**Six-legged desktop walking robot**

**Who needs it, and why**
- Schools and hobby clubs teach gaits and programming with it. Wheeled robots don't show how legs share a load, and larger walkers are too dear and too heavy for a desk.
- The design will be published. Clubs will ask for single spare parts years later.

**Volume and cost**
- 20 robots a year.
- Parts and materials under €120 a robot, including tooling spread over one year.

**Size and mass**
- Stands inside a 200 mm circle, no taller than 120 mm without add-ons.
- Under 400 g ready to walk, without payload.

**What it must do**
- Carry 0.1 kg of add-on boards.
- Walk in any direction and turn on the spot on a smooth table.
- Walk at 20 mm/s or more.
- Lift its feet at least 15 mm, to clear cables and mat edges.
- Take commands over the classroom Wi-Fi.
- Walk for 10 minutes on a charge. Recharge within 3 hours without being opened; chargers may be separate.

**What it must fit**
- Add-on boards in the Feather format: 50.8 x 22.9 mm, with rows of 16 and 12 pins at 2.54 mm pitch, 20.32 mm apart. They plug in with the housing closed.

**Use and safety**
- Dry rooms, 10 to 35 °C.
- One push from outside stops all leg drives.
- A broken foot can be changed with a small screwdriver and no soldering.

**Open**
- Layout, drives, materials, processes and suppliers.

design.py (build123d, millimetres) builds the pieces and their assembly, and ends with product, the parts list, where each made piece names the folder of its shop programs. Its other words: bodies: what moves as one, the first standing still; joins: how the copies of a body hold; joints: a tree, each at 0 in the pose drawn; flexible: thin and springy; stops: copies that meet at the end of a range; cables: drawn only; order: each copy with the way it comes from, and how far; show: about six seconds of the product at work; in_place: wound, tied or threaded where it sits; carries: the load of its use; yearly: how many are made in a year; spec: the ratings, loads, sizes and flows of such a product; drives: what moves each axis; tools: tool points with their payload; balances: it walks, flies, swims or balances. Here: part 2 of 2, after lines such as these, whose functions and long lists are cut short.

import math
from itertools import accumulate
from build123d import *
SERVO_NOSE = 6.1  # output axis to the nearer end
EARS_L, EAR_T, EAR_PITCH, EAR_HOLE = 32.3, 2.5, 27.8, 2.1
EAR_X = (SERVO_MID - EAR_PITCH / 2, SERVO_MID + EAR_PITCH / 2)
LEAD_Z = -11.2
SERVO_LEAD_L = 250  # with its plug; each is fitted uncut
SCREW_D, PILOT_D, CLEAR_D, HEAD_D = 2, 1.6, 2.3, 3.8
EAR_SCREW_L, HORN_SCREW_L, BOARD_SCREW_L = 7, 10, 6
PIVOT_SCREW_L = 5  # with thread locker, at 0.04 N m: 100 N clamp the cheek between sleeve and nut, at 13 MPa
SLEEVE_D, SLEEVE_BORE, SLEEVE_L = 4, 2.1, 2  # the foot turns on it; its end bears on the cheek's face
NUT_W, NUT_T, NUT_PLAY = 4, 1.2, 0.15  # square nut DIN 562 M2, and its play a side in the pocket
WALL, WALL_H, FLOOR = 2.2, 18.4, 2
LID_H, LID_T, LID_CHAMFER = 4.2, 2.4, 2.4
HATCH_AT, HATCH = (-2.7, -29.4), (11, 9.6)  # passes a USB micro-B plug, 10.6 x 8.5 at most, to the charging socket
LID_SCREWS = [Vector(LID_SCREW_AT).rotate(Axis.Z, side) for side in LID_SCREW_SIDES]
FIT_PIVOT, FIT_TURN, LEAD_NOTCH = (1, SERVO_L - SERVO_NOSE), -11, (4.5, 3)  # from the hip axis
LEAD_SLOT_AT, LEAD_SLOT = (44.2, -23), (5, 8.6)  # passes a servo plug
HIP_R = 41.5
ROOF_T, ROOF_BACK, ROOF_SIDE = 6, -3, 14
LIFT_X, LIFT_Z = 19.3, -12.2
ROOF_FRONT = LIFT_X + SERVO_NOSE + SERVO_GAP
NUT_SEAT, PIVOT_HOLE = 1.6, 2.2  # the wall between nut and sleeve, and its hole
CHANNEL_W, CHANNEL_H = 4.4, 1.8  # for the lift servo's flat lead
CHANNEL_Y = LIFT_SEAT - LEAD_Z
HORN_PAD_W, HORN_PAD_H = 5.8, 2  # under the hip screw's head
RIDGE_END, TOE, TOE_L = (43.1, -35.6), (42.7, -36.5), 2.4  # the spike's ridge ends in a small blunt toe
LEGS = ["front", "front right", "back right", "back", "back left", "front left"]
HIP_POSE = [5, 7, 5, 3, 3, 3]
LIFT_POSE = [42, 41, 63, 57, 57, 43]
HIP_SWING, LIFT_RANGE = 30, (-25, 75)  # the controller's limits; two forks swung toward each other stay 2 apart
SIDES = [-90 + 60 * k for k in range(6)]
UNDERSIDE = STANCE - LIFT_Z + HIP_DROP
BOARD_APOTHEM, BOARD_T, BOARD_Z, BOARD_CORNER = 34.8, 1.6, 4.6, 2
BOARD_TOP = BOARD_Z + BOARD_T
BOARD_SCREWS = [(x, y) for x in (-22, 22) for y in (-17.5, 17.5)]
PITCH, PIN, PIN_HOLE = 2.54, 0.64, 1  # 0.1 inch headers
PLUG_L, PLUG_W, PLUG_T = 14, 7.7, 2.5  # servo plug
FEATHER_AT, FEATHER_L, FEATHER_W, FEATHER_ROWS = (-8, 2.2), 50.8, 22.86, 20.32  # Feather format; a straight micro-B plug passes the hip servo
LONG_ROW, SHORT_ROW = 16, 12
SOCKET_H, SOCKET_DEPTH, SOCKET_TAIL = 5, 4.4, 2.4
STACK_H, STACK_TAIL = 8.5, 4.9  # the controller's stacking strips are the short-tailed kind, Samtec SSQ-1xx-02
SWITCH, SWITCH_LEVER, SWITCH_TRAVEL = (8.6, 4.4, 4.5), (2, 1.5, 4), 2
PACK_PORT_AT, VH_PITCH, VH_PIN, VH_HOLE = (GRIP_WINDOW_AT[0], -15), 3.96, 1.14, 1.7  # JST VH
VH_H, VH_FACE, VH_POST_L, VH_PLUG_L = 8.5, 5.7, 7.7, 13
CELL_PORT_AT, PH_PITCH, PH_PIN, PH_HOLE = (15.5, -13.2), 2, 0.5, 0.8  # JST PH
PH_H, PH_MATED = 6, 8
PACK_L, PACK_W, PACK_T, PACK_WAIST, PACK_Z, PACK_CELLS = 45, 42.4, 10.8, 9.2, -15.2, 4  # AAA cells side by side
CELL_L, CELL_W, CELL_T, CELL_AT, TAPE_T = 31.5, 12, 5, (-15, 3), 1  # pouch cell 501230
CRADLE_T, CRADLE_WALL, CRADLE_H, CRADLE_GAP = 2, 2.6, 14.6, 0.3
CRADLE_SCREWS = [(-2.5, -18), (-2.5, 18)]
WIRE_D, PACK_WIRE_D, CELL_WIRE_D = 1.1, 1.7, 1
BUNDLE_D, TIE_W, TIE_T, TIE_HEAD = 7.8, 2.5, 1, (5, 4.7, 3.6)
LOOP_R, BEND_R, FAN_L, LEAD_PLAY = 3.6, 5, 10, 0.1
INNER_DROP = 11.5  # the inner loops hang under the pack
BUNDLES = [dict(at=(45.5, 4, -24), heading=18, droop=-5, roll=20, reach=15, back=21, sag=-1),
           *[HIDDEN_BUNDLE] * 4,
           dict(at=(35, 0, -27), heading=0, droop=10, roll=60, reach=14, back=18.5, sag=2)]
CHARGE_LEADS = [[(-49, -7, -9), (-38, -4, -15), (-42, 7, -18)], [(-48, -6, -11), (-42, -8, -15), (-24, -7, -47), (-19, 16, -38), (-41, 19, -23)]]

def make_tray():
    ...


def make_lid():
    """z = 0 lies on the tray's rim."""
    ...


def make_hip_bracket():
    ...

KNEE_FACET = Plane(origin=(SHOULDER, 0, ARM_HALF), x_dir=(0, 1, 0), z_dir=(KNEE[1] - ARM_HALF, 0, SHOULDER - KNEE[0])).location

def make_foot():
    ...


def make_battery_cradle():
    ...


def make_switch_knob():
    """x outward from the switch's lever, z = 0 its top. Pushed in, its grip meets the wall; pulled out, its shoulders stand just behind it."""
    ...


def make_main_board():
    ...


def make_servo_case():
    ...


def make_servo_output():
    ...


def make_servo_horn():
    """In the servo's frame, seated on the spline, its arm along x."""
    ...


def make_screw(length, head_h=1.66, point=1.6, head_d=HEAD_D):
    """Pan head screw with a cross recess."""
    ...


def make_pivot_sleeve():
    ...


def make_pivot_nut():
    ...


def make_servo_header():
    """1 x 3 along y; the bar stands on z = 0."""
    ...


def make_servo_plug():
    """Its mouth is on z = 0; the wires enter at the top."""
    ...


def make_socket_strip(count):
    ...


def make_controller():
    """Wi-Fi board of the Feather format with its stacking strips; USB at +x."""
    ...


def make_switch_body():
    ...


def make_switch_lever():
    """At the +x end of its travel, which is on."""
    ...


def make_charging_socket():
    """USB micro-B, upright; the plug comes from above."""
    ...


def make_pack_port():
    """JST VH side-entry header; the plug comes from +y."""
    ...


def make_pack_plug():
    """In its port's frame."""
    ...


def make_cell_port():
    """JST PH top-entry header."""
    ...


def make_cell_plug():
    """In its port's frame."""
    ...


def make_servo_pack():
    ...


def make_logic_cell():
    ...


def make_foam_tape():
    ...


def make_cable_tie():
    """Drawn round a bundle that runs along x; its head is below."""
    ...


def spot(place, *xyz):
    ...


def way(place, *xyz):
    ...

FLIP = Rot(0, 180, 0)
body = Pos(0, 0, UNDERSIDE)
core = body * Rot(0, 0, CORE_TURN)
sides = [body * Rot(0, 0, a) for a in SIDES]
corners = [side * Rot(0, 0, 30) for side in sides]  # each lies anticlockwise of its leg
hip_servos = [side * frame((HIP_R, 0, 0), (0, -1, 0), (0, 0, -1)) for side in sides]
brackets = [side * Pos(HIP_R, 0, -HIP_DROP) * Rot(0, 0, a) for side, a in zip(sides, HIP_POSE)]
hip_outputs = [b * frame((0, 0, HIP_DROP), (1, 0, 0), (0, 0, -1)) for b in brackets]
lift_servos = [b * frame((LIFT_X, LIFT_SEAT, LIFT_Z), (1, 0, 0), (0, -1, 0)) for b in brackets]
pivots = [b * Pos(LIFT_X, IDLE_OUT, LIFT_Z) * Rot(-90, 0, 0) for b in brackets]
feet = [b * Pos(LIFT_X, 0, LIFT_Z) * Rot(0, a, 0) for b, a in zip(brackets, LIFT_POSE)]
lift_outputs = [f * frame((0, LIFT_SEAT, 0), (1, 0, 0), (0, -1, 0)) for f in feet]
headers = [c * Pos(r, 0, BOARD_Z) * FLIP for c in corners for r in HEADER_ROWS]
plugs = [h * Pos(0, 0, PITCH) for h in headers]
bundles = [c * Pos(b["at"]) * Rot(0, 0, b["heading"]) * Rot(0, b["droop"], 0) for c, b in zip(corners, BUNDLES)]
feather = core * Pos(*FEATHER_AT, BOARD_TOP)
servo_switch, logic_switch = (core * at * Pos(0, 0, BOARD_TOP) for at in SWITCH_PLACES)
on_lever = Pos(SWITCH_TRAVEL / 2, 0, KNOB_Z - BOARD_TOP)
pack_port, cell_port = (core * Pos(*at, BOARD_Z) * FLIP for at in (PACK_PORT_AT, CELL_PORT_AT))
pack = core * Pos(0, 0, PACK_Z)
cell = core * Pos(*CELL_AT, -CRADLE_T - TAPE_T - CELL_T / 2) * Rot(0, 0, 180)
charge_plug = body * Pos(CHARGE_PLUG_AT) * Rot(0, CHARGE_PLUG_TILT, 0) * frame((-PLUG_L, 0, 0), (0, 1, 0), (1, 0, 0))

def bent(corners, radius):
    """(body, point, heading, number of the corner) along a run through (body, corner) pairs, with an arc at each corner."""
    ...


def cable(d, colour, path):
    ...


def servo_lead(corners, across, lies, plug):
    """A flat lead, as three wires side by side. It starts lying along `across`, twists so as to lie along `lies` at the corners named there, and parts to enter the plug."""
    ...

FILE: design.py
def coiled(run, across, k, side, plug):
    """A servo lead that goes on from `run` into the eye of bundle k from that side, twice round through its tie, and up into its plug."""
    b, layer = BUNDLES[k], WIRE_D + LEAD_PLAY
    y, beside = side * (3 * WIRE_D + LEAD_PLAY) / 2, side * (4.5 * WIRE_D + 4 * LEAD_PLAY)
    neck, back = TIE_W / 2 + 1, -b["back"]

    def outer_loop(n):
        r, z, tip = LOOP_R + n * layer, (n + 0.5) * layer, b["reach"] + (n - 1) * layer
        return [(neck, y, -z), (tip - r - 1.5, y, -r - b["sag"]), (tip, y, -r - b["sag"]), (tip, y, r - b["sag"]), (tip - r - 1.5, y, r - b["sag"]), (neck, y, z)]

    low = -INNER_DROP
    eye = [(back + 8, beside, layer / 2), (back, beside, layer / 2), (back, beside, low + layer), (back + 6, beside, low + layer), (-neck, y, -layer / 2)]
    inner_loop = [(back, y, layer / 2), (back, y, low), (back + 7, y, low), (-neck, y, -1.5 * layer)]
    foot = (bundles[k].inverse() * plug * Pos(0, 0, PLUG_L + 3.5)).position
    rise = (min(foot.X + 1, side - neck - 7), y, 1.5 * layer)
    coil = [spot(bundles[k], *p) for p in (*eye, *outer_loop(0), *inner_loop, *outer_loop(1), rise, foot)]
    lies = {len(run) - 2: None} | dict.fromkeys(range(len(run), len(run) + len(coil) - 1), way(bundles[k], 0, 1, 0))
    return servo_lead(run + [("body", p) for p in coil], across, lies, plug)


def hip_lead(k):
    """Out of the servo inside the tray, down through the floor at the corner, through the bundle there, and into the outer plug."""
    side, corner = sides[k], corners[k - 1]
    run = [spot(side, HIP_R, 0.5 - SERVO_NOSE, -LEAD_Z), spot(side, HIP_R, -11, -LEAD_Z), spot(side, LEAD_SLOT_AT[0] + 0.8, -29.2, -5.5), spot(corner, 43, 6 + BUNDLES[k - 1]["at"][1] / 2, -18)]
    return coiled([("body", p) for p in run], way(side, -1, 0, 0), k - 1, 1, plugs[2 * k - 2])


def lift_lead(k):
    """Round the servo's end, back under the roof, slack across the hip, through the bundle, and into the inner plug."""
    hip, low, high = brackets[k], LIFT_Z, CHANNEL_H / 2 - ROOF_T
    nose = ROOF_FRONT + 0.8 + (high - low) / 2
    run = [spot(hip, x, CHANNEL_Y, z) for x, z in ((LIFT_X + SERVO_NOSE - 0.5, low), (nose, low), (nose, high), (ROOF_BACK - 3.5, high))]
    return coiled([(LEGS[k] + " hip", p) for p in run], way(hip, 0, 1, 0), k, -1, plugs[2 * k + 1])


def wire(d, colour, *points):
    return cable(d, colour, bent([("body", p) for p in points], 5 * d))


def battery_leads():
    leads = []
    for side, colour in ((-1, "#c0281e"), (1, "#141414")):  # plus, minus
        x, z, apart = PACK_PORT_AT[0] + side * VH_PITCH / 2, BOARD_Z - VH_H / 2, side * (PACK_WIRE_D + LEAD_PLAY) / 2
        top = PACK_Z + PACK_T / 2  # the lead lies in a loop on the pack, long enough to be plugged in with the pack held aside
        on = top + PACK_WIRE_D / 2
        run = [(-apart, PACK_L / 2 - 2, top - 0.5), (-apart, 16, on), (-apart, -9 - apart, on), (15 + apart, -9 - apart, on), (15 + apart, 12, on), (x, 12, z), (x, PACK_PORT_AT[1] + VH_FACE + VH_PLUG_L - 0.5, z)]
        leads.append(wire(PACK_WIRE_D, colour, *(spot(core, *p) for p in run)))
        x, y, to = CELL_AT[0] - side * 1.5, CELL_AT[1] - CELL_L / 2 - 4.5 - side * 0.7, CELL_PORT_AT[0] + side * PH_PITCH / 2
        z, low = -CRADLE_T - TAPE_T - CELL_T / 2, top + 2 * CELL_WIRE_D - side * 0.6
        run = [(x, CELL_AT[1] - CELL_L / 2, z), (x, y, z), (0, y, low), (to, CELL_PORT_AT[1], low), (to, CELL_PORT_AT[1], BOARD_Z - PH_MATED + 0.5)]
        leads.append(wire(CELL_WIRE_D, colour, *(spot(core, *p) for p in run)))
        x, pin = side - 12, -PITCH * (side > 0)  # the charging lead hangs out between the two left legs
        leads.append(wire(WIRE_D, colour, spot(charge_plug, 0, pin, PLUG_L - 0.5), spot(charge_plug, 0, pin, PLUG_L + 3.5), *(spot(body, *p) for p in CHARGE_LEADS[side > 0]),
                          spot(core, x, PACK_L / 2 + 9, PACK_Z - 2), spot(core, x, PACK_L / 2, PACK_Z - 2)))
    return leads


if __name__ == "__main__":
    bracket, foot = make_hip_bracket(), make_foot()
    case, output, horn = make_servo_case(), make_servo_output(), make_servo_horn()
    horn_screw, board_screw, ear_screw = make_screw(HORN_SCREW_L), make_screw(BOARD_SCREW_L), make_screw(EAR_SCREW_L)
    pivot_screw, sleeve, nut = make_screw(PIVOT_SCREW_L, 1.6, 0.4, 4), make_pivot_sleeve(), make_pivot_nut()
    header, plug, tie = make_servo_header(), make_servo_plug(), make_cable_tie()
    switch, lever, knob = make_switch_body(), make_switch_lever(), make_switch_knob()
    assembly = Compound(children=[
        core * make_tray(),  # Tray-1
        core * Pos(0, 0, WALL_H) * make_lid(),  # Lid-1
        *[core * Pos(x, y, WALL_H + LID_H) * horn_screw for x, y, _ in LID_SCREWS],  # Lid screw
        *[at * case for at in hip_servos],  # Hip servo
        *[at * output for at in hip_outputs],  # Hip servo output
        *[at * Pos(x, 0, EAR_T) * ear_screw for at in hip_servos for x in EAR_X],  # Hip ear screw
        *[at * bracket for at in brackets],  # Hip bracket
        *[at * horn for at in hip_outputs],  # Hip horn
        *[at * Pos(0, 0, -ROOF_T - HORN_PAD_H) * FLIP * horn_screw for at in brackets],  # Horn screw
        *[at * case for at in lift_servos],  # Lift servo
        *[at * output for at in lift_outputs],  # Lift servo output
        *[at * Pos(x, 0, 0) * FLIP * ear_screw for at in lift_servos for x in EAR_X],  # Lift ear screw
        *[at * KNEE_FACET * foot for at in feet],  # Foot
        *[at * horn for at in lift_outputs],  # Lift horn
        *[at * Pos(0, 0, -NUT_SEAT) * nut for at in pivots],  # Pivot nut
        *[at * Pos(0, 0, SLEEVE_L) * sleeve for at in pivots],  # Pivot sleeve
        *[at * Pos(0, 0, SLEEVE_L) * pivot_screw for at in pivots],  # Pivot screw
        core * Pos(0, 0, BOARD_Z) * make_main_board(),  # Main board-1
        *[core * Pos(x, y, BOARD_TOP) * board_screw for x, y in BOARD_SCREWS],  # Board screw
        *[at * header for at in headers],  # Servo header
        *[at * plug for at in plugs],  # Servo plug
        feather * Pos(0, FEATHER_ROWS / 2, 0) * make_socket_strip(LONG_ROW),  # Long socket-1
        feather * Pos(0, -FEATHER_ROWS / 2, 0) * make_socket_strip(SHORT_ROW),  # Short socket-1
        feather * Pos(0, 0, SOCKET_H) * make_controller(),  # Controller-1
        servo_switch * switch,  # Servo switch-1
        servo_switch * lever,  # Servo switch lever-1
        servo_switch * on_lever * knob,  # Servo knob-1
        logic_switch * switch,  # Logic switch-1
        logic_switch * lever,  # Logic switch lever-1
        logic_switch * on_lever * knob,  # Logic knob-1
        core * Pos(*HATCH_AT, BOARD_TOP) * make_charging_socket(),  # Charging socket-1
        pack_port * make_pack_port(),  # Pack port-1
        pack_port * make_pack_plug(),  # Pack plug-1
        cell_port * make_cell_port(),  # Cell port-1
        cell_port * make_cell_plug(),  # Cell plug-1
        core * make_battery_cradle(),  # Battery cradle-1
        *[core * Pos(x, y, -CRADLE_T) * FLIP * board_screw for x, y in CRADLE_SCREWS],  # Cradle screw
        cell * Pos(0, -2, CELL_T / 2 + TAPE_T) * make_foam_tape(),  # Foam tape-1
        cell * make_logic_cell(),  # Logic cell-1
        pack * make_servo_pack(),  # Servo pack-1
        charge_plug * plug,  # Charging plug-1
        *[at * Rot(b["roll"], 0, 0) * tie for at, b in zip(bundles, BUNDLES)],  # Cable tie
    ])

SERVO = f"hobby servo micro 9 g, plastic gears, 0.18 N m at 4.8 V, 0.7 A stalled, {SERVO_LEAD_L} mm lead"
HORN = {"bought": "servo horn, single arm, 20-tooth spline", "material": "pa6", "finish": "#ece6d8 plastic", "grams": 0.25}
SERVO_CASE = {"bought": SERVO, "material": "pc", "finish": "#141c5c plastic", "grams": 8.3}
SERVO_OUTPUT = {"bought": SERVO, "material": "pom", "finish": "white plastic", "grams": 0.3}
BLACK = {"material": "pbt", "finish": "black plastic"}
SLIDE_SWITCH = f"slide switch SPDT, {SWITCH[0]} x {SWITCH[1]}, {SWITCH_TRAVEL} mm travel, lever {SWITCH_LEVER[2]}, with frame legs, 0.1 A"
SWITCH_CASE = {"bought": SLIDE_SWITCH, "material": "zinc steel", "finish": "zinc steel", "grams": 0.5}
SWITCH_SLIDER = {"bought": SLIDE_SWITCH, **BLACK, "grams": 0.06}
EAR_SCREW, BOARD_SCREW = {"bought": f"TAPPING 2x{EAR_SCREW_L}"}, {"bought": f"TAPPING 2x{BOARD_SCREW_L}"}
YELLOW, ORANGE = "#f2dc0c plastic", "#fa7424 plastic"

SIX = range(1, 7)


def copies(name, numbers=SIX):
    return [f"{name}-{n}" for n in numbers]


def pair(name, n):
    return copies(name, (2 * n - 1, 2 * n))


def put(names, place, toward, travel):
    return {"put": [names] if isinstance(names, str) else names, "from": list(way(place, *toward)), "travel": travel}


UP, DOWN, X, Y = (0, 0, 1), (0, 0, -1), (1, 0, 0), (0, 1, 0)
SWITCHES = {"Servo switch": servo_switch, "Logic switch": logic_switch}
KNOBS = {"Servo switch": "Servo knob", "Logic switch": "Logic knob"}
bodies, joints, drives, stops, servo_steps, hip_steps, foot_steps = {"body": ["Tray-1"]}, [], [], [], [], [], []
for n, leg, side, hip, toe, swing, lift in zip(SIX, LEGS, sides, brackets, feet, HIP_POSE, LIFT_POSE):
    bodies[f"{leg} hip"] = [f"{name}-{n}" for name in ("Hip bracket", "Hip servo output", "Hip horn", "Horn screw", "Lift servo", "Pivot nut", "Pivot sleeve", "Pivot screw")] + pair("Lift ear screw", n)
    bodies[f"{leg} foot"] = [f"{name}-{n}" for name in ("Foot", "Lift servo output", "Lift horn")]
    joints += [{"name": f"{leg} swing", "type": "hinge", "on": "body", "moves": f"{leg} hip", "at": list(hip.position), "axis": UP, "range": [-HIP_SWING - swing, HIP_SWING - swing]},
               {"name": f"{leg} lift", "type": "hinge", "on": f"{leg} hip", "moves": f"{leg} foot", "at": list(toe.position), "axis": list(-way(toe, *Y)), "range": [lift - LIFT_RANGE[1], lift - LIFT_RANGE[0]]}]
    drives += [{"joint": f"{leg} {joint}", "by": [f"{servo}-{n}", f"{servo} output-{n}"], "rated": 0.06, "peak": 0.18, "speed": 500, "brake": False} for joint, servo in (("swing", "Hip servo"), ("lift", "Lift servo"))]
    servo_steps += [{**put([f"Hip servo-{n}", f"Hip servo output-{n}"], body, DOWN, 25), "turn": {"at": list(spot(side, HIP_R + FIT_PIVOT[0], FIT_PIVOT[1], 0)), "axis": UP, "angle": FIT_TURN}}]
    # The horn screw goes into the empty bracket. Each lift servo is screwed on before the next bracket stands in the driver's way; the last hip is swung clockwise for it
    hip_steps += [{"group": f"{leg} bracket", "steps": [{"put": [f"Hip bracket-{n}"]}, put(f"Pivot nut-{n}", hip, (0, -1, 0), 30), put(f"Hip horn-{n}", hip, (-1, 0, 0), 25)]},
                  put(f"@{leg} bracket", hip, DOWN, 25), put(f"Horn screw-{n}", hip, DOWN, 25),
                  put([f"Lift servo-{n}", f"Lift servo output-{n}"], hip, DOWN, 20), put(pair("Lift ear screw", n), hip, Y, 30)]
    foot_steps += [put(f"Foot-{n}", toe, UP, 55), put(f"Lift horn-{n}", toe, (0, -1, 0), 8), put(f"Pivot sleeve-{n}", toe, Y, 8), put(f"Pivot screw-{n}", toe, Y, 8)]
for name, at in SWITCHES.items():
    bodies[name.lower() + " lever"] = [name + " lever-1", KNOBS[name] + "-1"]
    joints.append({"name": name.lower(), "type": "slide", "on": "body", "moves": name.lower() + " lever", "at": list(spot(at, 0, 0, SWITCH[2])), "axis": list(-way(at, *X)), "range": [0, SWITCH_TRAVEL]})
    stops += [{"joint": name.lower(), "at": end, "between": [name + " lever-1", name + "-1"]} for end in (0, SWITCH_TRAVEL)]

STRIDE, TOE_OUT, STEP_UP = 8, 2, 45  # a toe's travel each way, its middle place outside the lift axis, and degrees of lift


def gait(raised, phase, turning=False, seconds=0.35):
    """One beat of the tripod gait: tripod `raised` (0, 1 or None) is in the air, and tripod 0 stands `phase` strides ahead, tripod 1 as far behind.
    The hip gives a toe's travel across its leg and the lift its travel along it, so that all toes move alike."""
    move = {}
    for k, leg in enumerate(LEGS):
        ahead = phase * (-1) ** k * STRIDE
        toe = Vector(LIFT_X + TOE_OUT, 0) + (Vector(0, ahead) if turning else Vector(0, -ahead).rotate(Axis.Z, -SIDES[k]))
        fork = math.degrees(math.acos((toe.length - LIFT_X) / math.hypot(*TOE)) + math.atan2(TOE[1], TOE[0]))
        move[f"{leg} swing"] = round(math.degrees(math.atan2(toe.Y, toe.X)) - HIP_POSE[k], 1)
        move[f"{leg} lift"] = round(LIFT_POSE[k] - fork + STEP_UP * (k % 2 == raised), 1)
    return {"move": move, "seconds": seconds}


WALK = [(0, 0), (None, 1), (1, 0), (None, -1)]

product = {
    "name": "A 3D-printed walking robot",
    "yearly": 20,
    "pieces": {
        "Tray": {"folder": "tray", "material": "PLA", "finish": YELLOW},
        "Lid": {"folder": "lid", "material": "PLA", "finish": ORANGE},
        "Hip bracket": {"folder": "hip_bracket", "material": "PLA", "finish": ORANGE},
        "Foot": {"folder": "foot", "material": "PLA", "finish": YELLOW},
        "Battery cradle": {"folder": "battery_cradle", "material": "PETG", "finish": YELLOW},
        "Servo knob": {"folder": "switch_knob", "material": "PLA", "finish": ORANGE},  # the stop for all drives stands out from the yellow wall
        "Logic knob": {"folder": "switch_knob", "material": "PLA", "finish": YELLOW},
        "Main board": {"folder": "main_board", "material": "FR4", "finish": "green solder mask"},
        "Hip servo": SERVO_CASE, "Hip servo output": SERVO_OUTPUT, "Hip horn": HORN,
        "Lift servo": SERVO_CASE, "Lift servo output": SERVO_OUTPUT, "Lift horn": HORN,
        "Hip ear screw": EAR_SCREW, "Lift ear screw": EAR_SCREW,
        "Board screw": BOARD_SCREW, "Cradle screw": BOARD_SCREW,
        "Horn screw": {"bought": f"TAPPING 2x{HORN_SCREW_L}"},
        "Lid screw": {"bought": f"TAPPING 2x{HORN_SCREW_L}"},
        "Pivot nut": {"bought": "square nut DIN 562 M2", "material": "zinc steel", "finish": "zinc steel", "grams": 0.12,
                      "threads": [{"male": False, "d": SCREW_D, "pitch": 0.4, "from": [0, 0, 0], "to": [0, 0, -NUT_T]}]},
        "Pivot sleeve": {"bought": f"spacer sleeve {SLEEVE_D} x {SLEEVE_L}, bore {SLEEVE_BORE}", "material": "brass", "finish": "brass", "grams": 0.15},
        "Pivot screw": {"bought": f"ISO7045 M2x{PIVOT_SCREW_L}"},
        "Servo header": {"bought": "pin header 1x3, 2.54 mm pitch, straight, 3 A", **BLACK, "grams": 0.18},
        "Servo plug": {"bought": "servo plug, 3 poles, 2.54 mm, 3 A, crimped on the servo's lead", **BLACK, "grams": 0.35},
        "Long socket": {"bought": "pin header, female 1x16, 2.54 mm pitch, 5 mm high", **BLACK, "grams": 0.8},
        "Short socket": {"bought": "pin header, female 1x12, 2.54 mm pitch, 5 mm high", **BLACK, "grams": 0.6},
        "Controller": {"bought": f"Wi-Fi controller module, Feather format, ESP8266, 3.3 V, with USB lithium charger and {STACK_H} mm stacking strips with {STACK_TAIL} mm tails", "material": "FR4", "finish": "#1a1c24 plastic", "grams": 8.5},
        "Servo switch": SWITCH_CASE, "Servo switch lever": SWITCH_SLIDER,
        "Logic switch": SWITCH_CASE, "Logic switch lever": SWITCH_SLIDER,
        "Charging socket": {"bought": "USB micro-B socket, upright, through-hole, 5 V 1.8 A", "material": "stainless steel", "finish": "stainless steel", "grams": 0.25},
        "Pack port": {"bought": "JST VH header, 2 poles, side entry, 10 A", "material": "pa66", "finish": "white plastic", "grams": 0.8},
        "Pack plug": {"bought": "JST VH plug, 2 poles, 10 A", "material": "pa66", "finish": "white plastic", "grams": 0.7},
        "Cell port": {"bought": "JST PH header, 2 poles, top entry, 2 A", "material": "pa66", "finish": "white plastic", "grams": 0.15},
        "Cell plug": {"bought": "JST PH plug, 2 poles, 2 A", "material": "pa66", "finish": "white plastic", "grams": 0.15},
        "Foam tape": {"bought": "double-sided foam tape, 1 mm", "material": "foam", "finish": "white foam", "grams": 0.05},
        "Logic cell": {"bought": "lithium polymer pouch cell 501230, 3.7 V, 150 mAh, with a protection board that has its own thermistor", "material": "foil pouch, lithium polymer", "finish": "silver foil", "grams": 3.5},
        "Servo pack": {"bought": "NiMH battery pack 4.8 V 750 mAh, four high-rate AAA cells, 7.5 A, with a 50 C thermal cut-out between its cells, ahead of both leads, and a 1 A resettable fuse in its charging lead", "material": "steel cells in a PVC sleeve", "finish": "#17604a plastic", "grams": 50},
        "Charging plug": {"bought": "servo plug, 3 poles, 2.54 mm, 3 A, crimped on the pack's charging lead", **BLACK, "grams": 0.35},
        "Cable tie": {"bought": "cable tie 2.5 x 100, nylon, 80 N", "material": "pa66", "finish": "natural white nylon", "grams": 0.15, "flexible": True},
    },
    "bodies": bodies,
    "joints": joints,
    "stops": stops,
    "drives": drives,
    "balances": True,
    "tools": [{"on": "Lid-1", "at": [0, 0, UNDERSIDE + WALL_H + LID_H], "payload_kg": 0.1}],  # add-on boards, which stand on the controller's headers as well
    "carries": [{"on": ["Lid-1"], "newtons": 1}],
    "joins": [
        ["Lid-1", "Tray-1", "snap"],
        *[[knob + "-1", name + " lever-1", "glue"] for name, knob in KNOBS.items()],  # a dab of epoxy, set with the switch off and the knob against the wall
        *[[f"{horn}-{n}", f"{other}-{n}", "press"] for n in SIX for horn, other in (("Lift horn", "Foot"), ("Lift horn", "Lift servo output"), ("Hip horn", "Hip servo output"))],
        *[[name, "Main board-1", "solder"] for name in [*copies("Servo header", range(1, 13)), "Long socket-1", "Short socket-1", "Servo switch-1", "Logic switch-1", "Charging socket-1", "Pack port-1", "Cell port-1"]],
        # Plugs and sockets hold by their spring contacts and latches, and pull off by hand
        *[[f"Servo plug-{n}", f"Servo header-{n}", "press"] for n in range(1, 13)],
        ["Controller-1", "Long socket-1", "press"], ["Controller-1", "Short socket-1", "press"],
        ["Pack plug-1", "Pack port-1", "press"], ["Cell plug-1", "Cell port-1", "press"],
        ["Foam tape-1", "Battery cradle-1", "glue"], ["Logic cell-1", "Foam tape-1", "glue"],
        ["Servo pack-1", "Battery cradle-1", "snap"],
    ],
    # Servo rail: NiMH pack, 4.8 V, by two 18 AWG wires, the keyed 10 A VH port and a quick 7 A fuse, under the pack's 7.5 A. It feeds the servos and a lamp, and nothing else.
    # Two 4 milliohm MOSFETs lie source to source in the return: one cuts all twelve drives when the orange knob is pushed in, the other blocks a pack that is wired backwards, with the switch on or off.
    # Port, MOSFETs and copper bear twelve stalled servos at 0.7 A each, 8.4 A; through its own 0.25 ohm a full pack, 5.6 V, gives them 6.4 A, which the fuse carries.
    # A dead short draws 15 to 18 A and opens that fuse in about 40 ms; a capacitor holds the gates up meanwhile.
    # A quick 2 A fuse feeds each corner's two servos (1.4 A stalled) and guards their 3 A plugs and leads.
    # In a lasting stall the pack's cut-out opens at 50 C, after about two minutes. At 3 A the rail sags to 3.9 V, where a servo gives 0.15 N m; a stretched leg asks 0.09.
    # Logic rail: pouch cell, 3.7 V, 0.09 A (0.25 A peak; 1.6 hours, or four packs), by the PH port to the controller, whose regulator gives 3.3 V to the PWM driver.
    # The yellow knob shuts that regulator off by its enable pin. The two rails share only their ground.
    # Both batteries are charged with the lid on and both knobs pushed in, each from a charger of its own, which isn't drawn:
    # the pack by the hanging plug from a four-cell NiMH receiver-pack charger, 0.35 A, 6 V, with a -dV stop and a 3 hour timer; the pack is then its only load, and is full in 2.6 hours;
    # the cell from a 5 V 1 A USB supply in the socket under the lid's hatch, through a 0.75 A fuse and a diode to the controller's 5 V pin (4.6 V), whose own charger gives it 0.1 A and stops at 4.2 V.
    # The controller's own USB socket is only for the first firmware, with the lid off.
    # Each servo (motor, H-bridge and potentiometer in one case) has one channel of the PCA9685 and one flat lead: ground, 4.8 V, signal. There are no brakes, fans or outside sensors.
    "cables": [*(w for k in range(6) for w in hip_lead(k) + lift_lead(k)), *battery_leads()],
    "order": [
        {"put": ["Tray-1"]},
        *servo_steps,
        put(copies("Hip ear screw", range(1, 13)), body, DOWN, 20),
        {"group": "board", "steps": [
            {"put": ["Main board-1"]},
            put(["Long socket-1", "Short socket-1", "Charging socket-1"], body, UP, 10),
            *[put([name + "-1", name + " lever-1"], body, UP, 10) for name in SWITCHES],
            put(copies("Servo header", range(1, 13, 2)), body, DOWN, 10), put(copies("Servo header", range(2, 13, 2)), body, DOWN, 10),
            put(["Pack port-1", "Cell port-1"], body, DOWN, 10)]},
        put("@board", body, UP, 30),
        put(copies("Board screw", range(1, 5)), body, UP, 25),
        put("Battery cradle-1", body, DOWN, 20),
        put(copies("Cradle screw", (1, 2)), body, DOWN, 25),
        *hip_steps,
        *foot_steps,
        put(copies("Servo plug", range(2, 13, 2)), body, DOWN, 30), put(copies("Servo plug", range(1, 13, 2)), body, DOWN, 30),
        put("Foam tape-1", body, DOWN, 40), put("Logic cell-1", body, DOWN, 40),
        {"put": ["Pack plug-1"], "path": [list(way(core, *Y) * 9), [0, 0, -45]]},
        put("Cell plug-1", body, DOWN, 40),
        put("Servo pack-1", body, DOWN, 70),
        put("Charging plug-1", body, (-1, 0, 0), 30),
        {"put": copies("Cable tie"), "in_place": "tied"},
        put([knob + "-1" for knob in KNOBS.values()], body, UP, 15),
        put("Controller-1", body, UP, 20),
        put("Lid-1", body, UP, 15),
        put(copies("Lid screw", range(1, 4)), body, UP, 25),
    ],
    "show": [*(gait(*beat) for beat in WALK * 2), *(gait(*beat, turning=True) for beat in WALK * 2), gait(0, 0), gait(None, 0)],
    "spec": {"grams": 327, "volts": 4.8},
}
